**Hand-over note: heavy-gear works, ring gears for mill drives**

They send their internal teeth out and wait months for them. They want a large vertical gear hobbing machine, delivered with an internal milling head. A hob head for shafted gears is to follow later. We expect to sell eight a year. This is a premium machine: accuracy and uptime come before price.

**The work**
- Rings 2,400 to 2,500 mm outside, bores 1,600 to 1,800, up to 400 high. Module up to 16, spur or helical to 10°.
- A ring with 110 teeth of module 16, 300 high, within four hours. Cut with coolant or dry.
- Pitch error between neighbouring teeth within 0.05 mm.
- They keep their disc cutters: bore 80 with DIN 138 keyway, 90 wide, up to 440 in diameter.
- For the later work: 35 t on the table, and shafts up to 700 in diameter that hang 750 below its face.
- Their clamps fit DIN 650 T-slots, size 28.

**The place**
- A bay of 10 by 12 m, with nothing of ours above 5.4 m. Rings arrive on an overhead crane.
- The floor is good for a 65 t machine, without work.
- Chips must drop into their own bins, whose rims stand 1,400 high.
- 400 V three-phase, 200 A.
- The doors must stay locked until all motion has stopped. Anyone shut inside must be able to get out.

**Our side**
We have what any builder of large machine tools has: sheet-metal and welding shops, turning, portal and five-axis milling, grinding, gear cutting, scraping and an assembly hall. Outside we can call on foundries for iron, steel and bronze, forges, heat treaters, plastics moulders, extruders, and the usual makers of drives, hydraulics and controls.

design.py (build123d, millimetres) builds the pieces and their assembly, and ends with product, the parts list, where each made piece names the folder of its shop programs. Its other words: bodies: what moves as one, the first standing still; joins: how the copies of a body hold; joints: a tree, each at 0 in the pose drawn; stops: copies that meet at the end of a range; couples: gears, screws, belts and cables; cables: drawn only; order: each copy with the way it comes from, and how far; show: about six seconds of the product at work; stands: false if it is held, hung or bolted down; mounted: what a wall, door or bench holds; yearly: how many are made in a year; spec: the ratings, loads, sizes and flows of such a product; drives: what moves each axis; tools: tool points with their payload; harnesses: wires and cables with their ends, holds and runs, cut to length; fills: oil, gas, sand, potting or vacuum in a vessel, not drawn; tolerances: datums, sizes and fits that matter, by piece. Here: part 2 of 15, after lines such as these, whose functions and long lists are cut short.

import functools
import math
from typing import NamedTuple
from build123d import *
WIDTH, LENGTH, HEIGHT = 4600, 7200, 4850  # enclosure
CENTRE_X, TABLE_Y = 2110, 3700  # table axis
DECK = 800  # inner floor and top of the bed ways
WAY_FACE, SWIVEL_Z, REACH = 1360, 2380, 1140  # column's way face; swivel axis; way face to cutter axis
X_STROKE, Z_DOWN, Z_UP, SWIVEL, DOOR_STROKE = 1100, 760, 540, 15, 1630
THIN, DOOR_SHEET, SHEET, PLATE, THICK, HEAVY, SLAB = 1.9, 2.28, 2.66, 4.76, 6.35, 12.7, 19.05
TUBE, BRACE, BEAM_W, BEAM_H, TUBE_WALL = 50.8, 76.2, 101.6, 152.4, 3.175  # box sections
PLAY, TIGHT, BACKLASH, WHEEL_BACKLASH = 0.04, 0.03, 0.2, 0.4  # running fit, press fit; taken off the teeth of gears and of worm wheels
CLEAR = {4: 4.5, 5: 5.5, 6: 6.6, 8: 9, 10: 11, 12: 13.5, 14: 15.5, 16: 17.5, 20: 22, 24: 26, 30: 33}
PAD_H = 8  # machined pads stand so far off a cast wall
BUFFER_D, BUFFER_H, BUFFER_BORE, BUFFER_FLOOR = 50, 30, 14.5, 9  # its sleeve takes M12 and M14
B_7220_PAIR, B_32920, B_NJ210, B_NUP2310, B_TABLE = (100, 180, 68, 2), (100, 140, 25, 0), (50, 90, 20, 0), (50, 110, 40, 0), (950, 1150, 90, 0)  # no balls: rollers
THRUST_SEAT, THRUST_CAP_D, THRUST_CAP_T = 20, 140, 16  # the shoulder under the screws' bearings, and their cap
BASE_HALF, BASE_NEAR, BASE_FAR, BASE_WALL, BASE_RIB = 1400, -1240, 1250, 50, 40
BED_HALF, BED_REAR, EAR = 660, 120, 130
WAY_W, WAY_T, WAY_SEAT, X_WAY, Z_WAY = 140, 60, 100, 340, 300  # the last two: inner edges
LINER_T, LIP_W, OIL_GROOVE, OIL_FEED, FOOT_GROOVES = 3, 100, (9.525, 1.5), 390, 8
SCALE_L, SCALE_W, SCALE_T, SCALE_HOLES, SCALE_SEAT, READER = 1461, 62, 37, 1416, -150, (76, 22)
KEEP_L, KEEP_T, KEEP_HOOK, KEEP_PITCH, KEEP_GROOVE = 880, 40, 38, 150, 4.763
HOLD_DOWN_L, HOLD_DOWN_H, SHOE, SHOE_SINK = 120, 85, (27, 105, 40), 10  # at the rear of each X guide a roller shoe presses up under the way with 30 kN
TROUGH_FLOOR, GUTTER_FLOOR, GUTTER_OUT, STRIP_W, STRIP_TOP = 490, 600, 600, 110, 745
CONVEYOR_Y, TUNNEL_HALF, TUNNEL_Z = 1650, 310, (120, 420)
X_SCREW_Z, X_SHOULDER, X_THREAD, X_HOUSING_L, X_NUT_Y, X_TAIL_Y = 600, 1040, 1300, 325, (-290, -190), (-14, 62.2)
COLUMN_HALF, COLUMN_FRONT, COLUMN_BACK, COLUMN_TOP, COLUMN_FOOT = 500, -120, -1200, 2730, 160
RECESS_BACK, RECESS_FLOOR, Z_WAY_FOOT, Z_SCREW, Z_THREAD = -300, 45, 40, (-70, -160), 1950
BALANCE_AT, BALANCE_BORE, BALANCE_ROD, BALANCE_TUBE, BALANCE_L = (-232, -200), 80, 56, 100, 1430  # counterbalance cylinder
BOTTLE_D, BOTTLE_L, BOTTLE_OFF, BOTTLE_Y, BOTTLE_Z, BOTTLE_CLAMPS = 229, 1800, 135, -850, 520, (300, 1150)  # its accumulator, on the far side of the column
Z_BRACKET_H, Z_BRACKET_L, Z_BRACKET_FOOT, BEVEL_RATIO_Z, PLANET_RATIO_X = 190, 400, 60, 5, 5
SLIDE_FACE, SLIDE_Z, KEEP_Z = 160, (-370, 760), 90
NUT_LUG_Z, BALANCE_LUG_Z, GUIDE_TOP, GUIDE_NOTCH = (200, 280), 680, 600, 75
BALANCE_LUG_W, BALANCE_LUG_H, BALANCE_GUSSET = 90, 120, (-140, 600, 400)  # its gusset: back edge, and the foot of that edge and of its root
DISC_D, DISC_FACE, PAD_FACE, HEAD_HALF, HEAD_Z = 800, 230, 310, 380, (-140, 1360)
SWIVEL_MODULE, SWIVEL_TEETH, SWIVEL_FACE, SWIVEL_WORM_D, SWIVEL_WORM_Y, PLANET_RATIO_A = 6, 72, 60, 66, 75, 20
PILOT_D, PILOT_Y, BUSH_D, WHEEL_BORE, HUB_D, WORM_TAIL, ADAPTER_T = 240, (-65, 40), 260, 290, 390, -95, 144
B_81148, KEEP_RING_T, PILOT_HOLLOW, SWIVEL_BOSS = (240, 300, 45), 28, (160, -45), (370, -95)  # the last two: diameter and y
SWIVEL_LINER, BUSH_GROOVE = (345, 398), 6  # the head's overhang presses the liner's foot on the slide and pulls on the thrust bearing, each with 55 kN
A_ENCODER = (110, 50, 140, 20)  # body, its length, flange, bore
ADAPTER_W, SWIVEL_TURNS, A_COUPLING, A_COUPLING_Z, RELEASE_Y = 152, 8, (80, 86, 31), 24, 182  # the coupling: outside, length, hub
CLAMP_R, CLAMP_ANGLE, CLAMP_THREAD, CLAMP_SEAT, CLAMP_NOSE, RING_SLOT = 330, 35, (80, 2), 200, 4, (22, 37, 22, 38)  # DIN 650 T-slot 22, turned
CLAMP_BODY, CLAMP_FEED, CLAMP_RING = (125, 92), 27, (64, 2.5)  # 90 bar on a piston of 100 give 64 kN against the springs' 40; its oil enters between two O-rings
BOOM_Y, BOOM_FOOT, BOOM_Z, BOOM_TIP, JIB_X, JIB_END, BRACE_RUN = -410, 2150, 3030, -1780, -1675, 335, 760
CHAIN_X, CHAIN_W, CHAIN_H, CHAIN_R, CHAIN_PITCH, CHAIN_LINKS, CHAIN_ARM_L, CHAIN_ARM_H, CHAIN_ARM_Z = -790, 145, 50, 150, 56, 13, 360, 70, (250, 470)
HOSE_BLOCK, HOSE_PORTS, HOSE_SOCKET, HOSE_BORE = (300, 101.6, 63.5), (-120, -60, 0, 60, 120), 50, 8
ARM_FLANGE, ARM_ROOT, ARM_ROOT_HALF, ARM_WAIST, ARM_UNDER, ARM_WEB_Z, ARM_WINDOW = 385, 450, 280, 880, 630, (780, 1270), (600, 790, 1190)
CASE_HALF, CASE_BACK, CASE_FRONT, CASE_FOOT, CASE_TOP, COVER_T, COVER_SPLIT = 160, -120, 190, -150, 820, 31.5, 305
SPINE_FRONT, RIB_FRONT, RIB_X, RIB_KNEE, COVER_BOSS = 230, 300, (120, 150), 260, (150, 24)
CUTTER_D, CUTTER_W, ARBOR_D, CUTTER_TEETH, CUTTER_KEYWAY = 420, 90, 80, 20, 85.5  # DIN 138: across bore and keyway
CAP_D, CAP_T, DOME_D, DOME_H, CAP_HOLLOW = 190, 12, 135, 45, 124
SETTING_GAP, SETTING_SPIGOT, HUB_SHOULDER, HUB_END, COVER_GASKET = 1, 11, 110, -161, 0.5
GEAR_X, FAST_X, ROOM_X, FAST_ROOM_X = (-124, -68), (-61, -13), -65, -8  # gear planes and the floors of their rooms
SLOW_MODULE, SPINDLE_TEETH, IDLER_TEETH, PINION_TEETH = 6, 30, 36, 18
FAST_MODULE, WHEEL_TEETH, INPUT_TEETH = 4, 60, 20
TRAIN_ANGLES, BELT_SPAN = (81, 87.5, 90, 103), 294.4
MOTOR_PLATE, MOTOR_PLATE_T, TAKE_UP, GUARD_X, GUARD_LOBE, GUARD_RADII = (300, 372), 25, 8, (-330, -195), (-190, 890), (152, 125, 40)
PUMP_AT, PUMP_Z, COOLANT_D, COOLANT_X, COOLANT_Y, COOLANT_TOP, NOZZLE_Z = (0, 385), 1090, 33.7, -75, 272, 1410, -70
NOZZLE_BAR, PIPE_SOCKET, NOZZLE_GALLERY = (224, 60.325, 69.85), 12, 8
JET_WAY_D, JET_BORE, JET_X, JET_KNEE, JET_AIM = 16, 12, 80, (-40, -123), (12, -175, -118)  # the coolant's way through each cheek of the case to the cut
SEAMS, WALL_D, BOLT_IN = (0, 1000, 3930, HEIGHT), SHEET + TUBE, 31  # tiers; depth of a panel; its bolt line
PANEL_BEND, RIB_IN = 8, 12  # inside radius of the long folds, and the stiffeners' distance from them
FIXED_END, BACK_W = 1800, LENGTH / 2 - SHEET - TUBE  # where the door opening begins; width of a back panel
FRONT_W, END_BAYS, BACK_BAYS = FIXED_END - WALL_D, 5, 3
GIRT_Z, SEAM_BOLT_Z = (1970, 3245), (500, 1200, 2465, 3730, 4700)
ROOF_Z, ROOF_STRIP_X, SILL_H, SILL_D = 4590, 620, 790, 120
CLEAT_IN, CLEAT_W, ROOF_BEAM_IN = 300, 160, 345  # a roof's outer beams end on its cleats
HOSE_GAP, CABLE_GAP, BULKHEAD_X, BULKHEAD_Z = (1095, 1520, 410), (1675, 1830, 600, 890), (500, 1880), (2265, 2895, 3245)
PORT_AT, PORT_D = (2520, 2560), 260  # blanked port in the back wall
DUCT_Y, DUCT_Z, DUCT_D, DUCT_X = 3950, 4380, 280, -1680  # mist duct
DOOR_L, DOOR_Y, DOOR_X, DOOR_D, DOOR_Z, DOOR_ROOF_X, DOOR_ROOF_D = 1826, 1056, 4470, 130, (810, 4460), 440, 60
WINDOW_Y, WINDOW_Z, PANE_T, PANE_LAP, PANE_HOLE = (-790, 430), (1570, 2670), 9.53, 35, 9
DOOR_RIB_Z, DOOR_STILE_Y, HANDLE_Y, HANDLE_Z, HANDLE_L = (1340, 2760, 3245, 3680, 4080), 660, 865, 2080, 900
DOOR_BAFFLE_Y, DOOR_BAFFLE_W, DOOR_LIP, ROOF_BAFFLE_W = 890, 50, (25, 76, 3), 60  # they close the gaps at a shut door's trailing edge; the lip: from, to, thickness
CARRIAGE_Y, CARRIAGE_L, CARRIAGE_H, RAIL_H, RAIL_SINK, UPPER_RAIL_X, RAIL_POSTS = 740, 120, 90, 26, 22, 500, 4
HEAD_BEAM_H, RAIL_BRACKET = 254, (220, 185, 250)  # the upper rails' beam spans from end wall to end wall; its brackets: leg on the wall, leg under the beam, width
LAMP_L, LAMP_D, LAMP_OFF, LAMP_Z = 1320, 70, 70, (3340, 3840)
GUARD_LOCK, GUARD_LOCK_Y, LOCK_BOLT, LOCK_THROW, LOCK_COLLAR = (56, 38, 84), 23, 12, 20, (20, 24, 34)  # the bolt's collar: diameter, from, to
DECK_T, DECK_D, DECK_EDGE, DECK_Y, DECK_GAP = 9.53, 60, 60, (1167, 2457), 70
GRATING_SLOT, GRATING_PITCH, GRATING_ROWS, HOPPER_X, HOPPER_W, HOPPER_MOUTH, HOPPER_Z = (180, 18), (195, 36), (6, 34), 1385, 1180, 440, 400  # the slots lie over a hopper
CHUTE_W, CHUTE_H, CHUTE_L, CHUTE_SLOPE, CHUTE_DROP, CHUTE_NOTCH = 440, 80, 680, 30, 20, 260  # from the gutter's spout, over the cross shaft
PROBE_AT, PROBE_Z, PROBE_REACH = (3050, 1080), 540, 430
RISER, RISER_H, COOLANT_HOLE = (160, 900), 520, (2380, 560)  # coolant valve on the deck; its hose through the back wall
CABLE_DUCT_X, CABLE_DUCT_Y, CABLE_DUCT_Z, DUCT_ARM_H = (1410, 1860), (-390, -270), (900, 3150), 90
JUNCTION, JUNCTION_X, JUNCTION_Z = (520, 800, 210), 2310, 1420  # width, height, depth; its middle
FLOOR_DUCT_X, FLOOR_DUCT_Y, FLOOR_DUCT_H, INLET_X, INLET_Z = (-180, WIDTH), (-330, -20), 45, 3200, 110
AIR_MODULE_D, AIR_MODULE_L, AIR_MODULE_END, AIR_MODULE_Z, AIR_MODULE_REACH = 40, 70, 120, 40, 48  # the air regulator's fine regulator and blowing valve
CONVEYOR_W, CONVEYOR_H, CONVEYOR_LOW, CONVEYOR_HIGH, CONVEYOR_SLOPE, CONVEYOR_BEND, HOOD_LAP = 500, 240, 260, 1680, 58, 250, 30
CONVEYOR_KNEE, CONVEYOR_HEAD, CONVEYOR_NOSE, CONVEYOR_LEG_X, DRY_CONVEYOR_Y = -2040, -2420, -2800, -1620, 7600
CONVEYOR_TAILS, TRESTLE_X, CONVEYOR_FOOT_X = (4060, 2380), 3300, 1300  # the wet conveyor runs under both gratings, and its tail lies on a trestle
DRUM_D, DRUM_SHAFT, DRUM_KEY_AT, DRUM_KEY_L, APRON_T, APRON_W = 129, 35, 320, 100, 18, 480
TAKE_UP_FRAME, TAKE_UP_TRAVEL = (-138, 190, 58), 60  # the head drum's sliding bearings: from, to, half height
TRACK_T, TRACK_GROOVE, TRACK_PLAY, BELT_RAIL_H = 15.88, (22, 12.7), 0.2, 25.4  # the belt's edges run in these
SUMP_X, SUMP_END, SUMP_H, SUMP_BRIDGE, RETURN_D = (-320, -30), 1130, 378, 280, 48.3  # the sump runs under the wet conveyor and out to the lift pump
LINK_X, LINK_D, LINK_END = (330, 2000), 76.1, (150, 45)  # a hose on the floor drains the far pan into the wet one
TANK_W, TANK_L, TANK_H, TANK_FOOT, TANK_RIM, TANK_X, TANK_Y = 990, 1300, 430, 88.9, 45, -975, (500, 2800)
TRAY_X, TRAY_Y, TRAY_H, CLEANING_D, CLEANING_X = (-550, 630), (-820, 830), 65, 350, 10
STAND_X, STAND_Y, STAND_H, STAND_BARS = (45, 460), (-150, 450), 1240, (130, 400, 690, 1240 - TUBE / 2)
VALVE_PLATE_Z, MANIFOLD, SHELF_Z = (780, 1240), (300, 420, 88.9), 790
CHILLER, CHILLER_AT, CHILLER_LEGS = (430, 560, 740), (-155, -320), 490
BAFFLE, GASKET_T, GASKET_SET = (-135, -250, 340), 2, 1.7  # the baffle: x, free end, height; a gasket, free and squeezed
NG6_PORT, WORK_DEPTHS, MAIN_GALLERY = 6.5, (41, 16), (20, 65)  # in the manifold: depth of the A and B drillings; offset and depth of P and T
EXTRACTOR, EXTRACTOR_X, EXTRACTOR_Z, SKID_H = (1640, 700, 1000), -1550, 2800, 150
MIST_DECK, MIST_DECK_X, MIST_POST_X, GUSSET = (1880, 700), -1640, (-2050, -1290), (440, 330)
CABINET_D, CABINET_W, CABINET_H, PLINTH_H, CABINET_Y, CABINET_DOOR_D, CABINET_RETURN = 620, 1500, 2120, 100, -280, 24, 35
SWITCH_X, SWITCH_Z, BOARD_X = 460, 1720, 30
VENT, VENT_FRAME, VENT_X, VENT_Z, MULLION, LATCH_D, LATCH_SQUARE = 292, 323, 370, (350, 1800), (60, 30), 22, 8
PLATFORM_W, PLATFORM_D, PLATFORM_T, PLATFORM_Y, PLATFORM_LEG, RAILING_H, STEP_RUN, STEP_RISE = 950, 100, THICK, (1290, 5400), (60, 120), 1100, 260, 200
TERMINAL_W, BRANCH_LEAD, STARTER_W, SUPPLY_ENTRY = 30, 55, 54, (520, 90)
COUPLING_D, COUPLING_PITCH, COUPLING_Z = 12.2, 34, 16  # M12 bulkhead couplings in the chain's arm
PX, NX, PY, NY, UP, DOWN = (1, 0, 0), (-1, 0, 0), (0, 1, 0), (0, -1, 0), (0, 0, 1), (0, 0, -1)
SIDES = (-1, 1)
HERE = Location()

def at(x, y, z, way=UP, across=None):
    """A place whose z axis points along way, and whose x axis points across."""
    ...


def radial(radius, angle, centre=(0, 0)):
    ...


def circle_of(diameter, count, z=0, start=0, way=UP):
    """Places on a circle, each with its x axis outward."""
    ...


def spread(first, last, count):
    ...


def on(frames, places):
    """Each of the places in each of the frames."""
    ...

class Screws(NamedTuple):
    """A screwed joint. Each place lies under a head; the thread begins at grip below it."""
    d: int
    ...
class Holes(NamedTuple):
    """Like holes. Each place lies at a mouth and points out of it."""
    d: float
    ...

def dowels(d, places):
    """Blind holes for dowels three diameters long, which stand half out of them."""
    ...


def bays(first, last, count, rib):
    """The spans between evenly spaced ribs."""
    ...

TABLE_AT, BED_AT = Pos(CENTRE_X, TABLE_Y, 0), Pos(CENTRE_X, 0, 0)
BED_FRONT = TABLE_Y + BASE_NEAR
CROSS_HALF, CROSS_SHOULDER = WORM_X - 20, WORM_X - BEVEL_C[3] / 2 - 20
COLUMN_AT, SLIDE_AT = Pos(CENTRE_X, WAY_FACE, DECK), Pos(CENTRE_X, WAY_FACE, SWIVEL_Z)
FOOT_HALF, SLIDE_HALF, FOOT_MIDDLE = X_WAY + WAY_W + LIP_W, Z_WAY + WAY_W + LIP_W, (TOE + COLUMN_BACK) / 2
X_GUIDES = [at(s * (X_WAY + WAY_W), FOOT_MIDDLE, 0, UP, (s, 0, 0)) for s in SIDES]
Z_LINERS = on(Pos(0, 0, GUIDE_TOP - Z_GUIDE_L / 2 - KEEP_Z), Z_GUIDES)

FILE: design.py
X_READER_AT, Z_READER_AT = X_GUIDES[1] * Pos(0, -340, 0), Z_LINERS[1] * Pos(0, -395, 0)
X_SCALE_AT, Z_SCALE_AT = Pos(0, WAY_FACE + X_STROKE / 2, DECK) * X_READER_AT, Pos(0, 0, SWIVEL_Z - DECK + (Z_UP - Z_DOWN) / 2) * Z_READER_AT
SCALE_X = (-WAY_W - 10 - SCALE_W, -WAY_W - 10)
READER_X = SCALE_X[0] - 1 - READER[1]
READER_CABLE_AT = X_READER_AT * at(READER_X + READER[1] / 2, -130, LINER_T, DOWN)
SCALE_SCREWS = Screws(6, 35, 22, [Pos(sum(SCALE_X) / 2, s * SCALE_HOLES / 2, SCALE_SEAT + 22) for s in SIDES])
READER_SCREWS = Screws(6, 20, THICK, [at(READER_X - THICK, s * 20, SCALE_SEAT + SCALE_T / 2, NX) for s in SIDES])
READER_BRACKET_SCREWS = Screws(8, 20, THICK, [at(READER_X + 45, s * 20, LINER_T - THICK, DOWN) for s in SIDES])
KEEP_SCREWS = Screws(20, 180, 145, [Pos(52, (k - 2.5) * KEEP_PITCH, 145 - WAY_T - PLAY) for k in range(6)])
KEEP_OIL_PORT = at(LIP_W, 0, -WAY_T - PLAY - KEEP_T / 2, PX)
HOLD_DOWN_Y = -KEEP_L / 2 - 2 - HOLD_DOWN_L / 2
HOLD_DOWNS = on(Pos(0, HOLD_DOWN_Y, 0), X_GUIDES)
HOLD_DOWN_SCREWS = KEEP_SCREWS._replace(places=[Pos(68, s * 30, KEEP_SCREWS.grip - WAY_T - PLAY) for s in SIDES])
X_WAY_L, Z_WAY_L = BED_FRONT - BED_REAR - 10, COLUMN_TOP - Z_WAY_FOOT
X_WAY_AT = [at(s * (X_WAY + WAY_SEAT / 2), (BED_REAR + BED_FRONT) / 2, DECK - WAY_T, UP, (s, 0, 0)) for s in SIDES]
Z_WAY_AT = [at(s * (Z_WAY + WAY_SEAT / 2), -WAY_T, COLUMN_TOP - Z_WAY_L / 2, PY, (s, 0, 0)) for s in SIDES]
X_WAY_SCREWS = Screws(16, 65, 40, [Pos(0, y, 40) for y in spread(65 - X_WAY_L / 2, X_WAY_L / 2 - 65, 10)])
COLUMN_BAYS = bays(COLUMN_FOOT, COLUMN_TOP - 70, 5, 30)
Z_WAY_SCREWS = X_WAY_SCREWS._replace(places=[Pos(0, y, X_WAY_SCREWS.grip) for y in spread(85 - Z_WAY_L / 2, Z_WAY_L / 2 - 85, 10)])
X_BUFFERS = [at(s * (X_WAY + WAY_SEAT), WAY_FACE + FOOT_MIDDLE + y, DECK - WAY_T - 30, (s, 0, 0)) for s in SIDES for y in (HOLD_DOWN_Y - (HOLD_DOWN_L + BUFFER_D) / 2, (KEEP_L + BUFFER_D) / 2 + X_STROKE)]
Z_BUFFERS = [at(s * (Z_WAY + WAY_SEAT), -WAY_T - 30, SWIVEL_Z - DECK + KEEP_Z + z, (s, 0, 0)) for s in SIDES for z in (-(KEEP_L + BUFFER_D) / 2 - Z_DOWN, (KEEP_L + BUFFER_D) / 2 + Z_UP)]
X_SCREW_AT, Z_SCREW_AT = at(0, X_SHOULDER, X_SCREW_Z, NY), Pos(*Z_SCREW, COLUMN_TOP + THRUST_SEAT)
X_HOUSING_AT, X_TAIL_AT = Pos(0, X_SHOULDER, TROUGH_FLOOR), Pos(0, X_SHOULDER + X_THREAD, TROUGH_FLOOR)
X_GEARBOX_AT = at(0, X_SHOULDER - X_HOUSING_L, X_SCREW_Z, PY, NX)
X_HOUSING_SCREWS = Screws(20, 75, 40, [Pos(s * 135, y, 40) for s in SIDES for y in (-20, -150, -280)])
X_TAIL_SCREWS = Screws(20, 75, 40, [Pos(s * 105, 25, 40) for s in SIDES])
STRIP_SCREWS = Screws(8, 16, SHEET, [Pos(s * 25, y, STRIP_TOP) for s in SIDES for y in (X_SHOULDER - 15, X_SHOULDER + X_THREAD + 25)])
X_NUT_AT, Z_NUT_AT = at(0, X_NUT_Y[1], X_SCREW_Z - DECK, NY), Pos(*Z_SCREW, NUT_LUG_Z[0])
X_BRACKET_SCREWS = Screws(20, 75, RECESS_FLOOR - LINER_T, [Pos(s * 110, sum(X_NUT_Y) / 2 + y, RECESS_FLOOR) for s in SIDES for y in (-24, 24)])
Z_BRACKET_SCREWS = Screws(20, 75, 45, [Pos(s * 65, y, 45 - THRUST_SEAT) for s in SIDES for y in (-200, -280, -360)])
BEVEL_Z_AT = Z_SCREW_AT * at(0, 0, Z_BRACKET_H - THRUST_SEAT, UP, NY)
BALANCE_SCREWS = Screws(12, 40, 20, [Pos(s * 45, t * 55, 20) for s in SIDES for t in SIDES])
BALANCE_PORT, BALANCE_HOSE = at(BALANCE_TUBE / 2 + 35, 0, 32, PX), (-110, -1000, RECESS_FLOOR + 210)  # its hose passes the recess at x and the side wall at y
BOTTLE_AT, BOTTLE_PORT = at(COLUMN_HALF, BOTTLE_Y, BOTTLE_Z, PX), at(-45, -150, BOTTLE_OFF, NX)
BOTTLE_SCREWS = Screws(12, 35, 12, [Pos(s * 150, y, 12) for s in SIDES for y in BOTTLE_CLAMPS])
ROD_SCREW = Screws(20, 180, BALANCE_LUG_H, [Pos(0, 0, BALANCE_LUG_H)])
GUARD_AT = [at(s * FOOT_HALF, COLUMN_BACK / 2, 0, UP, (s, 0, 0)) for s in SIDES]
GUARD_SCREWS = Screws(8, 16, SHEET, [Pos(-18, y, COLUMN_FOOT + SHEET) for y in (-440, 440)])
SWIVEL_AXIS = at(0, 0, 0, PY, UP)
SWIVEL_WORM_AT = at(0, SWIVEL_WORM_Y, (SWIVEL_MODULE * SWIVEL_TEETH + SWIVEL_WORM_D) / 2, PX, DOWN)
ADAPTER_AT = SWIVEL_WORM_AT * Pos(0, 0, SLIDE_HALF)
A_GEARBOX_AT = ADAPTER_AT * at(0, 0, ADAPTER_T, DOWN)
ADAPTER_SCREWS = Screws(10, 35, 20, [Pos(s * 62, t * 62, 20) for s in SIDES for t in SIDES])
SWIVEL_WHEEL_AT = SWIVEL_AXIS * Pos(0, 0, SWIVEL_WORM_Y)
SWIVEL_WHEEL_SCREWS = Screws(16, 65, 40, circle_of((WHEEL_BORE + HUB_D) / 2, 8, SWIVEL_FACE / 2 - 40, 0, DOWN))
DISC_BACK, BUSH_Y = SLIDE_FACE + LINER_T, (PILOT_Y[0] + B_81148[2], PILOT_Y[1])
KEEP_RING_AT, KEEP_RING_SCREWS = at(0, PILOT_Y[0], 0, NY), Screws(16, 45, 12, circle_of((PILOT_D + PILOT_HOLLOW[0]) / 2, 8, 12))
KEEP_RING_HOLES = Holes(CLEAR[8], KEEP_RING_T, on(Rot(0, 0, 22.5), circle_of(200, 2, KEEP_RING_T)))  # they hold it on the mill
SWIVEL_COVER_AT, SWIVEL_COVER_SCREWS = at(0, SWIVEL_BOSS[1], 0, NY), Screws(8, 20, THICK, circle_of((SWIVEL_BOSS[0] + B_81148[1]) / 2, 6, THICK))
A_ENCODER_AT, A_ENCODER_SCREWS = SWIVEL_COVER_AT * Pos(0, 0, THICK), Screws(5, 10, 4, circle_of(126, 4, 4, 45))
A_ENCODER_PIN, A_ENCODER_SOCKET = dowels(A_ENCODER[3], [at(0, PILOT_HOLLOW[1], 0, NY)]), at(38, 25, 18, PY)
BACK_LUGS = [at(0, LINER_T, 685, NY, DOWN), at(Z_SCREW[0] + 85, -115, sum(NUT_LUG_Z) / 2, PX, UP)]  # for the encoder's cable
COVER_OIL_PORT, LINER_OIL_PORT = Pos(*radial(138, 30), THICK), SWIVEL_AXIS * at(*radial(sum(SWIVEL_LINER) / 2, 31), LINER_T, DOWN)
CLAMP_ANGLES = (180 - CLAMP_ANGLE, CLAMP_ANGLE - 180, CLAMP_ANGLE, -CLAMP_ANGLE)
CLAMP_AT = [SWIVEL_AXIS * Pos(*radial(CLAMP_R, a)) for a in CLAMP_ANGLES]
RELEASE_X, RELEASE_Z = radial(CLAMP_R, CLAMP_ANGLE)[1] + CLAMP_FEED, radial(CLAMP_R, CLAMP_ANGLE)[0]
RELEASE_PORT, RELEASE_PLUGS = at(2 - DISC_D / 2, RELEASE_Y, 0, NX), [at(s * RELEASE_X, RELEASE_Y, -325, DOWN) for s in SIDES]
HEAD_SCREWS = Screws(24, 80, 45, [at(s * 325, PAD_FACE + 45, z, PY) for s in SIDES for z in (-70, 110, 460, 670, 870, 1080, 1250)])
HEAD_DOWELS = dowels(20, [at(s * HEAD_SCREWS.places[-1].position.X, PAD_FACE, z, PY) for s, z in zip(SIDES, (20, 1165))])
BOOM_PLATE_AT = at(-COLUMN_HALF, BOOM_Y, BOOM_FOOT, NX, NY)
BOOM_SCREWS = Screws(16, 45, SLAB, [Pos(s * 85, z, SLAB) for s in SIDES for z in (50, 260, 470)])
POST_X = -COLUMN_HALF - SLAB - BEAM_W / 2
CHAIN_AT = Pos(CHAIN_X, -WAY_T - 1 - CHAIN_H / 2 - CHAIN_R, SWIVEL_Z - DECK + CHAIN_ARM_Z[0])
SLIDE_ARMS = [Pos(-SLIDE_HALF, -WAY_T, z) for z in CHAIN_ARM_Z]
COLUMN_ARM = Pos(-COLUMN_HALF, -WAY_T - 1 - 2 * CHAIN_R, SWIVEL_Z - DECK + CHAIN_ARM_Z[0])
COUPLINGS = [Pos(CHAIN_X + SLIDE_HALF + k * COUPLING_PITCH, THICK / 2, COUPLING_Z) for k in (-1.5, -0.5, 0.5, 1.5)]
CHAIN_ARM_SCREWS = Screws(8, 20, THICK, [at(-THICK, y, 0, NX) for y in (45, 90)])
CHAIN_SCREWS = Screws(6, 12, THICK, [at(CHAIN_X + COLUMN_HALF + s * 45, THICK, -20, PY) for s in SIDES])

HOSE_BLOCK_SCREWS = Screws(8, 75, HOSE_BLOCK[2], [Pos(s * 90, s * 30, HOSE_BLOCK[2]) for s in SIDES])
HANGER_AT, BOOM_BLOCK_AT, SOCKET_AT = Pos(JIB_X, JIB_END, BOOM_Z), at(20, THICK, -235, PY), Pos(-200, THICK / 2, -230)

CUTTER_AT = SLIDE_AT * Pos(0, REACH, 0)
MESHES = [(SLOW_MODULE, SPINDLE_TEETH, IDLER_TEETH), (SLOW_MODULE, IDLER_TEETH, IDLER_TEETH), (SLOW_MODULE, IDLER_TEETH, PINION_TEETH), (FAST_MODULE, WHEEL_TEETH, INPUT_TEETH)]
CENTRES, PHASES = [(0, 0)], [0]
for (mesh_module, driven, driver), lean in zip(MESHES, TRAIN_ANGLES):
    CENTRES.append(radial(mesh_module * (driven + driver) / 2, lean, CENTRES[-1]))
    PHASES.append(lean + 180 - (180 - (lean - PHASES[-1]) * driven) / driver)
MOTOR_CENTRE = radial(BELT_SPAN, TRAIN_ANGLES[-1], CENTRES[-1])
SHAFTS = [at(0, *centre, PX) for centre in CENTRES]  # spindle, two idlers, countershaft, input shaft
GEARS_AT = [shaft * Rot(0, 0, phase) for shaft, phase in zip(SHAFTS, PHASES)]
B_MOTOR_AT = at(-CASE_HALF, *MOTOR_CENTRE, NX, NY)
COVER_FACE = COVER_T - CASE_HALF
CASE_FACE, CASE_DRAIN_AT = COVER_FACE + COVER_GASKET, at(-CASE_HALF, 110, -94, NX)
CASE_SCREWS = Screws(20, 75, SPINE_FRONT - CASE_FRONT, [at(s * 75, SPINE_FRONT, z, PY) for s in SIDES for z in (870, 1020, 1170, 1310)])
CASE_DOWELS = dowels(20, [at(s * 75, CASE_FRONT, z, PY) for s, z in zip(SIDES, (945, 1240))])
LOWER_COVER_SCREWS = Screws(8, 40, 24, [at(COVER_FACE - 24, y, z, NX) for y, z in ((176, -132), (176, 0), (176, 105), (176, 285), (-105, 110), (-105, 285), (-70, -105), (0, -133), (90, -133))])
UPPER_COVER_SCREWS = Screws(8, 40, 24, [at(COVER_FACE - 24, y, z, NX) for y in (-105, 176) for z in (330, 480, 660, 800)])
LOWER_COVER_DOWELS, UPPER_COVER_DOWELS = (dowels(10, [at(COVER_FACE, y, z, NX) for y, z in pair]) for pair in (((165, -66), (-102, 250)), ((172, 362), (-85, 740))))
SPINDLE_SEALS, INPUT_SEAL_AT = [at(s * (CUTTER_W / 2 + 3.5), 0, 0, (s, 0, 0)) for s in SIDES], SHAFTS[4] * Pos(0, 0, 0.5 - CASE_HALF - PAD_H)
CAPS_AT, SETTING_CAP_AT = [at(-CASE_HALF, 0, 0, NX), at(CASE_HALF, 0, 0, PX)], at(CASE_HALF + SETTING_GAP, 0, 0, PX)
SLEEVE_SHOULDER, IDLER_SEAT = CASE_HALF + SETTING_GAP - SETTING_SPIGOT - B_32920[2], (GEAR_X[1] - 8 - B_NUP2310[2], GEAR_X[1] - 8)
SLEEVE_COLLAR = SLEEVE_SHOULDER - 30
CAP_SCREWS = Screws(8, 25, CAP_T, circle_of(165, 6, CAP_T))
PULLER_SCREWS = Screws(8, 12, 0, circle_of(140, 6, 0, 30))
SETTING_SCREWS = Screws(8, 16, 16 - CAP_T - SETTING_GAP, circle_of(165, 3, 16 - SETTING_GAP, 30))  # their tips stand on the case
GREASE_AT = Pos(0, 40, DOME_H)
MOTOR_PLATE_SCREWS = Screws(12, 35, 12, [Pos(s * 105, t * 166, 12) for s in SIDES for t in SIDES])
TAKE_UP_SCREW = Screws(12, 70, 20, [at(-CASE_HALF - 14, -145, MOTOR_CENTRE[1] - MOTOR_PLATE[1] / 2 - 70, DOWN)])
GUARD_POSTS = [at(-CASE_HALF - MOTOR_PLATE_T, y, z, NX) for y, z in ((GUARD_LOBE[0] - 8, GUARD_LOBE[1] - 10), (MOTOR_CENTRE[0] + 100, MOTOR_CENTRE[1] + 20))]
GUARD_POST_L = -GUARD_X[0] - THIN - CASE_HALF - MOTOR_PLATE_T
GUARD_POST_SCREW = Screws(8, 16, THIN, [Pos(0, 0, GUARD_POST_L + THIN)])
PUMP_SCREWS = Screws(8, 25, 10, [at(s * sum(RIB_X) / 2, RIB_FRONT + 10, z, PY) for s in SIDES for z in (PUMP_Z, PUMP_Z + 120)])
PIPE_CLAMPS = [at(COOLANT_X, SPINE_FRONT, z, PY) for z in (250, 780)]
PIPE_CLAMP_SCREWS = Screws(6, 80, 68, [Pos(s * 26, 0, 68) for s in SIDES])
NOZZLE_AT, NOZZLE_PLUG_AT = at(0, SPINE_FRONT, NOZZLE_Z, PY), at(NOZZLE_BAR[0] / 2, NOZZLE_GALLERY, COOLANT_Y - SPINE_FRONT, PX)
NOZZLE_OUTLETS = [at(s * JET_X, NOZZLE_GALLERY, 0, DOWN) for s in SIDES]
JETS = [at(s * JET_X, *JET_KNEE, way, (way[1], -way[0], 0)) for s in SIDES for way in [(s * (JET_AIM[0] - JET_X), JET_AIM[1] - JET_KNEE[0], JET_AIM[2] - JET_KNEE[1])]]
CASE_AIR_PORT, NOZZLE_AIR_PORT = at(-25, SPINE_FRONT, 575, PY), at(40, -NOZZLE_BAR[1] / 2, COOLANT_Y - SPINE_FRONT, NY)
NOZZLE_SCREWS = Screws(8, 85, NOZZLE_BAR[2], [Pos(x, -17, NOZZLE_BAR[2]) for x in (-102, 85)])
DISTRIBUTOR_AT = at(-CASE_HALF, (CASE_FRONT + SPINE_FRONT) / 2, 510, NX)
DISTRIBUTOR_SCREWS = Screws(6, 35, 24, [Pos(0, s * 35, 24) for s in SIDES])
OIL_LINES = [(520, 130, 125, -20), (500, 148, 108, 50)]  # leaves at this height, drops here, runs back at this height, enters here
UPPER_INLETS = [(100, 570), (100, 650)]
SUCTION_Z, COOLANT_INLET = 170, (-HEAD_HALF - 105, PAD_FACE + 70, HEAD_Z[1] - 70)
SUCTION_CHANNEL, CHANNEL_W = [(0, -94), (128, -94), (128, 80), (167, 150), (167, SUCTION_Z)], 12  # milled under the lower cover
HEAD_BOX_AT = at(-CASE_HALF, CASE_FRONT - 30, 1035, NX)
HEAD_BOX_SCREWS = Screws(6, 20, 3, [Pos(0, s * 118, 3) for s in SIDES])
CONDUIT_AT, PUMP_CABLE_AT = at(-HEAD_HALF, (PAD_FACE + ARM_FLANGE) / 2, 935, NX), at(-CASE_HALF, ARM_WAIST + 40, 1240, NX)
HEAD_BLOCK_AT = at(-HEAD_HALF, PAD_FACE + 125, HEAD_Z[1] - 5, NX)

# A wall's frame: x along it, y up, z inward from its outer face.
END_WALLS = [at(WIDTH, 0, 0, PY, NX), at(0, LENGTH, 0, NY, PX)]
BACK_WALLS = [at(0, y, 0, PX, PY) for y in (WALL_D, LENGTH / 2)]
FRONT_WALLS = [at(WIDTH, y, 0, NX, NY) for y in (FIXED_END, LENGTH - WALL_D)]
WALLS = [(END_WALLS, WIDTH, END_BAYS), (BACK_WALLS, BACK_W, BACK_BAYS), (FRONT_WALLS, FRONT_W, 2)]
STUD_L, GIRT_L = SEAMS[2] - SEAMS[1] - 2 * RIB_IN, WIDTH - WIDTH / END_BAYS + TUBE


def studs_of(width, count):
    return [(k + 0.5) * width / count for k in range(count)]


def seam_bolts(width, seams=SEAMS[1:3]):
    return Screws(6, 10, SHEET, [at(x, z + SHEET, BOLT_IN, PY) for z in seams for x in spread(150, width - 150, round(width / 1400) + 1)])


TIER_SCREWS = Screws(6, 10, SHEET, [p for frames, width, _ in WALLS for p in on(frames, seam_bolts(width).places)])
SEAM_BOLTS = Screws(8, 20, 2 * SHEET, [at(BOLT_IN, LENGTH / 2 - SHEET, z, NY, UP) for z in SEAM_BOLT_Z])
CORNER_SCREWS = Screws(8, 12, SHEET, [at(x, y, z, way) for y, way in ((WALL_D + SHEET, PY), (LENGTH - WALL_D - SHEET, NY)) for x in (BOLT_IN, WIDTH - BOLT_IN) for z in SEAM_BOLT_Z[1:4]])
STUD_AT = lambda x: at(x, SEAMS[1] + RIB_IN, SHEET + TUBE / 2, PY)
CORNER_POSTS = on(END_WALLS, [STUD_AT(BOLT_IN), STUD_AT(WIDTH - BOLT_IN)])
ROOF_W, STRIP_L = WIDTH - 2 * WALL_D, LENGTH - 2 * FIXED_END
ROOFS = [Pos(WALL_D, y, ROOF_Z) for y in (WALL_D, LENGTH - FIXED_END)]
ROOF_STRIP_AT = Pos(WALL_D, FIXED_END, ROOF_Z)
CLEAT_X = [(END_WALLS, [WIDTH / 2]), (BACK_WALLS, [CLEAT_IN, FRONT_W - CLEAT_IN, BACK_W - FRONT_W + CLEAT_IN, BACK_W - CLEAT_IN]), (FRONT_WALLS, [CLEAT_IN, FRONT_W - CLEAT_IN])]
CLEATS = [p for frames, along in CLEAT_X for p in on(frames, [at(x, ROOF_Z, WALL_D + 30, PY) for x in along])]
CLEAT_SCREW = Screws(8, 12, SHEET, [Pos(0, 0, SHEET)])
RAIL_BEAM_TOP = (DOOR_Z[0] - CARRIAGE_H + RAIL_SINK - RAIL_H, DOOR_Z[1] + DOOR_ROOF_D - SHEET - CARRIAGE_H + RAIL_SINK - RAIL_H)
RAIL_BEAMS = [Pos(x, LENGTH / 2, z) for x, z in zip((DOOR_X - DOOR_D / 2, UPPER_RAIL_X), RAIL_BEAM_TOP)]
RAIL_BEAM_L, RAIL_L, RAIL_MIDDLE = LENGTH - 140, DOOR_STROKE + 2 * CARRIAGE_Y + CARRIAGE_L - 10, LENGTH / 2 - DOOR_Y - DOOR_STROKE / 2
RAILS = [Pos(0, s * RAIL_MIDDLE, 0) for s in SIDES]
RAIL_SCREWS = Screws(8, 25, 16, [Pos(0, y, 16) for y in spread(200 - RAIL_L / 2, RAIL_L / 2 - 200, 5)])
DOOR_BUFFERS = [Pos(0, s * (RAIL_MIDDLE + t * (RAIL_L + 10 + BUFFER_D) / 2), 0) for s in SIDES for t in (1, -1)]
GUARD_LOCKS, GUARD_LOCK_SCREWS = [Pos(0, s * GUARD_LOCK_Y, 0) for s in SIDES], Screws(6, 12, 6, [Pos(s * 36, s * 10, 6) for s in SIDES])
STOP_STATION_AT, STOP_STATION_SCREWS = BACK_WALLS[1] * Pos(BACK_W / BACK_BAYS, DECK + 1100, SHEET), Screws(5, 8, 4, [Pos(s * 46, 0, 4) for s in SIDES])
RAIL_BRACKETS = [at(UPPER_RAIL_X, y, RAIL_BEAM_TOP[1] - HEAD_BEAM_H, UP, way) for y, way in ((SHEET, PY), (LENGTH - SHEET, NY))]
RAIL_BRACKET_SCREW = Screws(10, 20, HEAVY, [at(x, 0, -HEAVY, DOWN) for x in (95, 160)])
DOORS = [Pos(0, y, 0) for y in (DOOR_Y, LENGTH - DOOR_Y)]
LEAF_AT, DOOR_ROOF_AT = at(DOOR_X, DOOR_L / 2, DOOR_Z[0], NX, NY), at(DOOR_ROOF_X, DOOR_L / 2, DOOR_Z[1] + DOOR_ROOF_D, DOWN)
DOOR_ROOF_W = DOOR_X - RIB_IN - DOOR_ROOF_X
CARRIAGES = [Pos(x, s * CARRIAGE_Y, z) for x, z in ((DOOR_X - DOOR_D / 2, DOOR_Z[0]), (UPPER_RAIL_X, DOOR_Z[1] + DOOR_ROOF_D - SHEET)) for s in SIDES]
CARRIAGE_SCREWS = Screws(10, 20, SHEET, [Pos(0, s * 35, SHEET) for s in SIDES])
DOOR_SILL_AT = at(DOOR_X - SHEET - PANEL_BEND - BEAM_W / 2, SHEET - DOOR_L / 2, DOOR_Z[0] + SHEET + TUBE / 2, PY)
LOCK_HOLES = [Pos(DOOR_X - DOOR_D / 2, -s * (LENGTH / 2 - GUARD_LOCK_Y - DOOR_Y - DOOR_STROKE), DOOR_Z[0]) for s in SIDES]  # at each door's leading edge
ESCAPES = [door * hole * Pos(0, 0, DOOR_RIB_Z[0] - DOOR_Z[0]) for door, hole in zip(DOORS, LOCK_HOLES)]
WINDOW_AT = at(DOOR_X - SHEET, sum(WINDOW_Y) / 2, sum(WINDOW_Z) / 2, NX)
WINDOW_W, WINDOW_H = WINDOW_Y[1] - WINDOW_Y[0], WINDOW_Z[1] - WINDOW_Z[0]
WINDOW_SCREWS = Screws(6, 20, SHEET + PANE_T, [at(u * (WINDOW_W + PANE_LAP) / 2, v * (WINDOW_H + PANE_LAP) / 2, -SHEET, DOWN) for u in (-1, 0, 1) for v in (-1, 0, 1) if u or v], coarse=True)
HANDLES = [at(DOOR_X, -s * HANDLE_Y, HANDLE_Z, PX) for s in SIDES]  # on each door's leading edge; it stops over 100 short of the wall
DOOR_BAFFLES = [door * at(DOOR_X, s * DOOR_BAFFLE_Y, sum(DOOR_Z) / 2, (0, s, 0)) for s, door in zip(SIDES, DOORS)]
ROOF_BAFFLES = [door * at(DOOR_ROOF_X + DOOR_ROOF_W / 2, s * DOOR_BAFFLE_Y, DOOR_Z[1] + DOOR_ROOF_D, (0, s, 0), UP) for s, door in zip(SIDES, DOORS)]
HANDLE_SCREWS = Screws(8, 16, SHEET, [at(0, s * HANDLE_L / 2, -SHEET, DOWN) for s in SIDES])
LAMP_SPAN = BACK_W / BACK_BAYS
LAMPS = on(BACK_WALLS[0], [Pos(k * LAMP_SPAN, z, WALL_D) for k, z in zip((2, 1), LAMP_Z)])
LAMP_SCREWS = Screws(6, 12, 3, [Pos(s * LAMP_SPAN / 2, 56, 3) for s in SIDES])
PORT_COVER_AT, RISER_AT = at(0, *PORT_AT, NX), Pos(*RISER, DECK)

PORT_SCREWS = Screws(5, 8, SHEET, circle_of(PORT_D + 30, 8, SHEET))
# Deck plates: x0, x1, y0, y1
DECK_END, BED_SIDES, BASE_SIDES = DOOR_X - DOOR_D - 5, (CENTRE_X - BED_HALF - 5, CENTRE_X + BED_HALF + 5), (CENTRE_X - BASE_HALF - DECK_GAP, CENTRE_X + BASE_HALF + DECK_GAP)
FAR_DECKS = [(*span, TABLE_Y + BASE_FAR + 35, LENGTH - DECK_EDGE) for span in bays(DECK_EDGE, DECK_END, 3, 3)]
DECKS = {"Rear deck plate": [(DECK_EDGE, BED_SIDES[0], DECK_EDGE, DECK_Y[0] - 2)], "Probe deck plate": [(BED_SIDES[1], DECK_END, DECK_EDGE, DECK_Y[0] - 2)],
         "Back grating": [(DECK_EDGE, BED_SIDES[0], *DECK_Y)], "Front grating": [(BED_SIDES[1], DECK_END, *DECK_Y)],
         "Back deck plate": [(DECK_EDGE, BASE_SIDES[0], DECK_Y[1] + 2, TABLE_Y + BASE_FAR + 33)], "Front deck plate": [(BASE_SIDES[1], DECK_END, DECK_Y[1] + 2, TABLE_Y + BASE_FAR + 33)],
         "Far deck plate": FAR_DECKS[::2], "Chute deck plate": FAR_DECKS[1:2]}
DECK_LEGS = {name: [Pos(x, y, 0) for x0, x1, y0, y1 in plates for x in (x0 + 45, x1 - 45)  # clear of the probe's cable and of the cross shaft
                    for y in (y0 + (130 if name.endswith("grating") else 200 if y0 > TABLE_Y and abs(x - CENTRE_X) < CROSS_HALF else 55), y1 - 160)] for name, plates in DECKS.items()}
HOPPERS, CHUTE_AT = [Pos(CENTRE_X + s * HOPPER_X, 0, 0) for s in SIDES], TABLE_AT * at(0, BASE_FAR + 1, DECK - CHUTE_DROP, (0, *radial(1, -CHUTE_SLOPE)))
PROBE_FOOT_AT = Pos(*PROBE_AT, DECK)
PROBE_FOOT_SCREWS = Screws(8, 25, HEAVY, [Pos(s * 170, 0, HEAVY) for s in SIDES])
PROBE_SCREWS = Screws(6, 20, 8, [Pos(0, y, 8) for y in (-70, -30)])
PROBE_ARM_AT, PROBE_HEAD_AT = at(0, -TUBE / 2, PROBE_Z + TUBE / 2, PY), Pos(0, PROBE_REACH - TUBE / 2, PROBE_Z + TUBE)

BULKHEAD_SCREWS = Screws(5, 10, PLATE, [at(x, -PLATE, z, NY) for x in (BULKHEAD_X[0] + 25, 1190, BULKHEAD_X[1] - 25) for z in (BULKHEAD_Z[0] + 25, BULKHEAD_Z[1] - 25)], coarse=True)
CABLE_PLATE_SCREWS = Screws(5, 10, PLATE, [at(x, -PLATE, z, NY) for x in (BULKHEAD_X[0] + 25, BULKHEAD_X[1] - 25) for z in (BULKHEAD_Z[1] + 25, BULKHEAD_Z[2] - 35)], coarse=True)
DUCT_ARMS = [Pos(sum(CABLE_DUCT_X) / 2, 0, CABLE_DUCT_Z[0]), Pos(sum(CABLE_DUCT_X) / 2, -PLATE, CABLE_DUCT_Z[1] - DUCT_ARM_H)]
DUCT_ARM_W, DUCT_ARM_L = CABLE_DUCT_X[1] - CABLE_DUCT_X[0] - 2 * THIN, -CABLE_DUCT_Y[1] + 40
DUCT_ARM_BOLTS = Screws(8, 20, THIN + SHEET, [at(s * (DUCT_ARM_W / 2 - 30), -THIN, DUCT_ARM_H / 2, NY) for s in SIDES])
DUCT_TOP_BOLTS = DUCT_ARM_BOLTS._replace(grip=THIN + PLATE + SHEET)
JUNCTION_AT, INLET_AT = at(JUNCTION_X, 0, JUNCTION_Z, NY), at(INLET_X, 0, INLET_Z, NY)
JUNCTION_PLUGS = [at(x, -JUNCTION[1] / 2, JUNCTION[2] / 2, NY) for x in spread(-190, 190, 4)]
SEALING_AIR_OUTLET, BLOWING_AIR_OUTLET = at(-AIR_MODULE_END, 0, AIR_MODULE_Z, NX), at(0, -AIR_MODULE_END, AIR_MODULE_Z, NY)
AIR_VALVE_SOCKET = BLOWING_AIR_OUTLET * at(AIR_MODULE_REACH, 0, -AIR_MODULE_L / 2, PX)
JUNCTION_SCREWS = Screws(8, 12, SHEET, [at(s * 220, t * 350, -SHEET, DOWN) for s in SIDES for t in SIDES])
CONVEYORS = [Pos(0, CONVEYOR_Y, 0), at(CENTRE_X, DRY_CONVEYOR_Y, 0, UP, NY)]
CONVEYOR_HEEL = CONVEYOR_KNEE + (CONVEYOR_HIGH - CONVEYOR_LOW) / math.tan(math.radians(CONVEYOR_SLOPE))
HEAD_DRUM_AT, TAIL_DRUM_AT = at(CONVEYOR_HEAD, 0, CONVEYOR_HIGH, NY), [at(x, 0, CONVEYOR_LOW, NY) for x in CONVEYOR_TAILS]
DRUM_ENDS = [HERE, Rot(180, 0, 0)]
TAKE_UPS, TAIL_BEARINGS = on(HEAD_DRUM_AT, on(DRUM_ENDS, Pos(0, 0, CONVEYOR_W / 2))), [on(drum, on(DRUM_ENDS, Pos(0, 0, CONVEYOR_W / 2 + HEAVY))) for drum in TAIL_DRUM_AT]
CONVEYOR_IN, BEND_LEAD = CONVEYOR_W / 2 - THICK, CONVEYOR_BEND * math.tan(math.radians(CONVEYOR_SLOPE / 2))
BELT_BENDS = [(CONVEYOR_KNEE - BEND_LEAD, CONVEYOR_HIGH - CONVEYOR_BEND, *radial(1, 90 - CONVEYOR_SLOPE / 2)), (CONVEYOR_HEEL + BEND_LEAD, CONVEYOR_LOW + CONVEYOR_BEND, *radial(1, 270 - CONVEYOR_SLOPE / 2))]
CURVE_GUIDES = [at(x, s * CONVEYOR_IN, z, (0, -s, 0), (u, 0, v)) for s in SIDES for x, z, u, v in BELT_BENDS]
GROOVE_R = CONVEYOR_BEND - DRUM_D / 2 - APRON_T - TRACK_PLAY
GUIDE_HOLES = [Pos(*radial(CONVEYOR_BEND, s * CONVEYOR_SLOPE / 3)) for s in SIDES]  # they locate it on the mill and in the welding jig
BELT_RAIL_X = CONVEYOR_HEEL + BEND_LEAD + 20
RAIL_SECTION = [Pos(s * (CONVEYOR_IN - TRACK_T / 2), run - TRACK_PLAY - BELT_RAIL_H / 2) for s in SIDES for run in (DRUM_D / 2, -DRUM_D / 2 - APRON_T)]  # under both runs
BELT_RAILS, SLOPE_RUN = on(at(BELT_RAIL_X, 0, CONVEYOR_LOW, PX), RAIL_SECTION), Vector(CONVEYOR_HEEL - CONVEYOR_KNEE, 0, CONVEYOR_LOW - CONVEYOR_HIGH)
SLOPE_RAILS = on(at(CONVEYOR_KNEE, 0, CONVEYOR_HIGH, SLOPE_RUN, PY) * Pos(0, 0, BELT_RAIL_X - CONVEYOR_HEEL), RAIL_SECTION)
LINKS_AT = [Pos(x, 0, 0) * Rot(0, 0, a) for x, a in zip(LINK_X, (0, 180))]
DRUM_BEARING_SCREWS = Screws(14, 30, 15, [Pos(s * 65, 0, 15) for s in SIDES])  # UCFL207
TAKE_UP_FRAME_SCREWS = Screws(10, 20, 14, [Pos(x, 0, 14) for x in (TAKE_UP_FRAME[0] + 14, TAKE_UP_FRAME[1] - 14)])
GEAR_MOTOR_SCREWS = Screws(10, 20, 14, [Pos(100, s * 90, 14) for s in SIDES])
TANKS = [Pos(TANK_X, y, SHEET + TANK_FOOT) for y in TANK_Y]
OIL_LID, COOLANT_LID = (tank * Pos(0, 0, TANK_H + THICK) for tank in TANKS)
LID_SCREWS = Screws(8, 20, THICK, [Pos(x, s * (TANK_L / 2 - 28), 0) for s in SIDES for x in (-450, -150, 150, 450)] + [Pos(s * (TANK_W / 2 - 28), y, 0) for s in SIDES for y in (-310, 0, 310)])
COOLANT_LID_SCREWS = LID_SCREWS._replace(places=[p for p in LID_SCREWS.places if abs(p.position.X) == 450])
CLEANING_AT = at(CLEANING_X, -TANK_L / 2, TANK_H / 2, NY)
CLEANING_SCREWS = Screws(8, 20, HEAVY + GASKET_SET, circle_of(CLEANING_D - 40, 6, HEAVY + GASKET_SET, 30))
LEVEL_GLASS_AT, TANK_DRAIN_AT = (at(250, TANK_L / 2, z, PY) for z in (360, 35))
COOLANT_FILTER_AT, MIST_DRAIN_AT, RETURN_PUMP_SCREWS = Pos(-290, 230, 0), Pos(-330, 560, 0), Screws(6, 20, 12, circle_of(215, 4, 12, 45))
LIFT_PUMP_AT, RETURN_PORT, LEVEL_SOCKET = at(sum(SUMP_X) / 2, SUMP_END - SUMP_BRIDGE / 2, SUMP_H, UP, PY), at(130, 0, 55, PX), at(0, 99, 55, PY)
PUMPS_AT, RETURN_AT, BREATHER_AT, COOLANT_PUMP_AT = [Pos(-10, 190, 0), Pos(290, 230, 0)], at(-230, 290, 0, UP, NY), Pos(-205, -290, 0), Pos(270, -350, 0)
FILL_VALVE_AT, TRUNNIONS = Pos(300, -560, 0), [at(s * TANK_W / 2, t * 330, 60, (s, 0, 0)) for s in SIDES for t in SIDES]
EYES_AT = [Pos(-400, 70, 0), Pos(330, 540, 0)]
PRESSURE_VALVES, PRESSURE_VALVE_H = [Pos(x, 90, 0) for x in (110, 380)], 90  # over the pumps' outlets
COOLER_AT, LUBRICATOR_AT, OIL_UNIT_SCREWS = Pos(-170, 540, 0), Pos(180, 525, 0), Screws(8, 16, 6, [Pos(s * 90, 0, 6) for s in SIDES])
COOLER_PORTS, LUBRICATOR_OUTLET, LUBRICATOR_SOCKET = [at(-30, -70, z, NY) for z in (45, 275)], at(-30, -75, 270, NY), at(30, -74, 270, NY)
POWER_PUMP_SCREWS, RETURN_SCREWS, COOLANT_PUMP_SCREWS = Screws(10, 20, 12, circle_of(215, 4, 12, 45)), Screws(8, 20, 12, circle_of(150, 2, 12, 90)), Screws(6, 20, 12, circle_of(168, 4, 12, 45))
STAND_POSTS = [Pos(STAND_X[0], STAND_Y[0], 0), Pos(STAND_X[1], STAND_Y[0], 0), Pos(STAND_X[0], STAND_Y[1], 0)]
VALVE_PLATE_AT = at(STAND_X[0] - TUBE / 2, sum(STAND_Y) / 2, sum(VALVE_PLATE_Z) / 2, NX, NY)
MANIFOLDS = [Pos(110, 80, HEAVY), at(70, 10, 0, DOWN)]
MANIFOLD_SCREWS = Screws(10, 100, MANIFOLD[2], [Pos(s * 130, t * 90, MANIFOLD[2]) for s in SIDES for t in SIDES])
VALVES = [Pos(0, y, MANIFOLD[2]) for y in (-165, 0, 165)]
VALVE_SCREWS = Screws(5, 50, 42, [Pos(x - 21.5, 15.5 - y, 42) for x, y in ((0, 0), (40.5, -0.75), (40.5, 31.75), (0, 31))])  # ISO 4401 NG6
GALLERY_PORTS = [[at(s * MAIN_GALLERY[0], t * MANIFOLD[1] / 2, MANIFOLD[2] - MAIN_GALLERY[1], (0, t, 0)) for s in SIDES] for t in SIDES]  # P and T at each end
WORK_PORTS = on(VALVES, [at(MANIFOLD[0] / 2, 0, -depth, PX) for depth in WORK_DEPTHS])
SHELF_AT = Pos(STAND_X[0] - TUBE / 2 - HEAVY, 0, SHELF_Z)
SAFETY_BLOCK_AT = Pos(-258, 0, THICK)
SAFETY_BLOCK_SCREWS = Screws(8, 20, THICK, [at(s * 42, s * 42, -THICK, DOWN) for s in SIDES])
TERMINAL_BOX_AT = at(sum(STAND_X) / 2, STAND_Y[0] - TUBE / 2, sum(STAND_BARS[:2]) / 2, NY)
TERMINAL_BOX_SCREWS = Screws(6, 12, 3, [Pos(0, s * (STAND_BARS[1] - STAND_BARS[0]) / 2, 3) for s in SIDES])
STAND_HOLES = (-125, -65, 0, 65, 125)  # in each bar
FILTERS_AT = [at(sum(STAND_X) / 2 + s * sum(STAND_HOLES[3:]) / 2, STAND_Y[0] - TUBE / 2, STAND_BARS[2], NY) for s in SIDES]
GAUGES_AT = at(sum(STAND_X) / 2, STAND_Y[0] - TUBE / 2, STAND_BARS[3], NY)
FILTER_SCREWS, GAUGE_SCREWS = (Screws(6, 12, 3, [Pos(s * x, 0, 3) for s in SIDES]) for x in ((STAND_HOLES[4] - STAND_HOLES[3]) / 2, STAND_HOLES[4]))
CHILLER_SCREWS = Screws(8, 16, 6, [Pos(s * (CHILLER[0] / 2 - 20), t * 150, 6) for s in SIDES for t in SIDES])
EXTRACTOR_AT = Pos(EXTRACTOR_X, DUCT_Y, EXTRACTOR_Z)
MIST_DECK_AT = at(MIST_DECK_X - MIST_DECK[0] / 2, DUCT_Y + MIST_DECK[1] / 2, EXTRACTOR_Z - SKID_H, DOWN)
EXTRACTOR_SCREWS = Screws(12, 35, PLATE, [at(s * 700, t * 270, -SKID_H - PLATE, DOWN) for s in SIDES for t in SIDES])
MIST_POST_TOP = EXTRACTOR_Z - SKID_H - PLATE
CABINET_AT = Pos(WIDTH + 10, CABINET_Y, PLINTH_H)
PLINTH_AT = at(-7, CABINET_W + 7, 0, DOWN)
HINGES = [Pos(CABINET_D + CABINET_DOOR_D + 9, y, z) for y in (-8, CABINET_W + 8) for z in (300, CABINET_H - 300)]
CABINET_DOORS = [at(CABINET_D + 1 + CABINET_DOOR_D, CABINET_W / 2 - 2, 5, NX, NY), at(CABINET_D + 1 + CABINET_DOOR_D, CABINET_W / 2 + 2, CABINET_H - 5, NX, PY)]
LATCH_AT = at(60, CABINET_H / 2 - 5, 0, DOWN)
LATCH_GRIP, CAM_RAMP = CABINET_DOOR_D + 1 + MULLION[1] + 0.1, 2.5
CAM_SCREW = Screws(6, 10, PLATE, [at(0, 0, -LATCH_GRIP - PLATE, DOWN)])
MULLION_AT = at(CABINET_D, (CABINET_W + MULLION[0]) / 2, 0, NX, NY)
MULLION_FOOT, MULLION_HEAD = (Screws(5, 8, t, [Pos(CABINET_D - 18, CABINET_W / 2, z + t)]) for z, t in ((0, DOOR_SHEET), (CABINET_H, THIN)))
DOOR_EARTH_SCREWS = Screws(5, 8, 0, [at(CABINET_W / 2 - 85, y, 14, way) for y, way in ((DOOR_SHEET, PY), (CABINET_H - 10 - DOOR_SHEET, NY))])
VENTS = [at(VENT_X, CABINET_W, z, PY) for z in VENT_Z]
BOARD_AT = at(BOARD_X, CABINET_W / 2, CABINET_H / 2, PX)
# Switchgear: width, height, depth and the places on the mounting plate
SWITCHGEAR = {"Main drive": ((260, 400, 260), [(-500, 620), (440, 620)]), "Feed drive": ((135, 290, 230), [(-280, 565), (-125, 565), (205, 565)]),
              "Controller": ((320, 200, 150), [(330, -300)]), "Power supply": ((110, 130, 150), [(220, 15)]), "Safety relay": ((90, 110, 115), [(360, 15)]),
              "Motor starter row": ((10 * STARTER_W, 200, 130), [(-270, -330)]), "Breaker row": ((420, 100, 80), [(-280, -60)]), "Terminal row": ((1100, 70, 55), [(10, -700)])}
MAIN_SWITCH_AT = at(SWITCH_X, 0, SWITCH_Z - PLINTH_H, NY)
MAIN_SWITCH_SCREWS = Screws(5, 20, 8 + THIN, [Pos(s * 34, s * 34, 8) for s in SIDES])
PLATFORM_AT = at(WIDTH + 2, PLATFORM_Y[1], DECK, DOWN)
PLATFORM_LEGS = [at(WIDTH + 2 + PLATFORM_W / 2 + s * (PLATFORM_W / 2 - PLATFORM_T), y, 0, UP, (-s, 0, 0)) for s in SIDES for y in spread(PLATFORM_Y[0] + 120, PLATFORM_Y[1] - 120, 3)]
RAILING_X, RAILING_Y = WIDTH + 2 + PLATFORM_W + TUBE / 2, spread(PLATFORM_Y[0] + 60, PLATFORM_Y[1] - 60, 4)
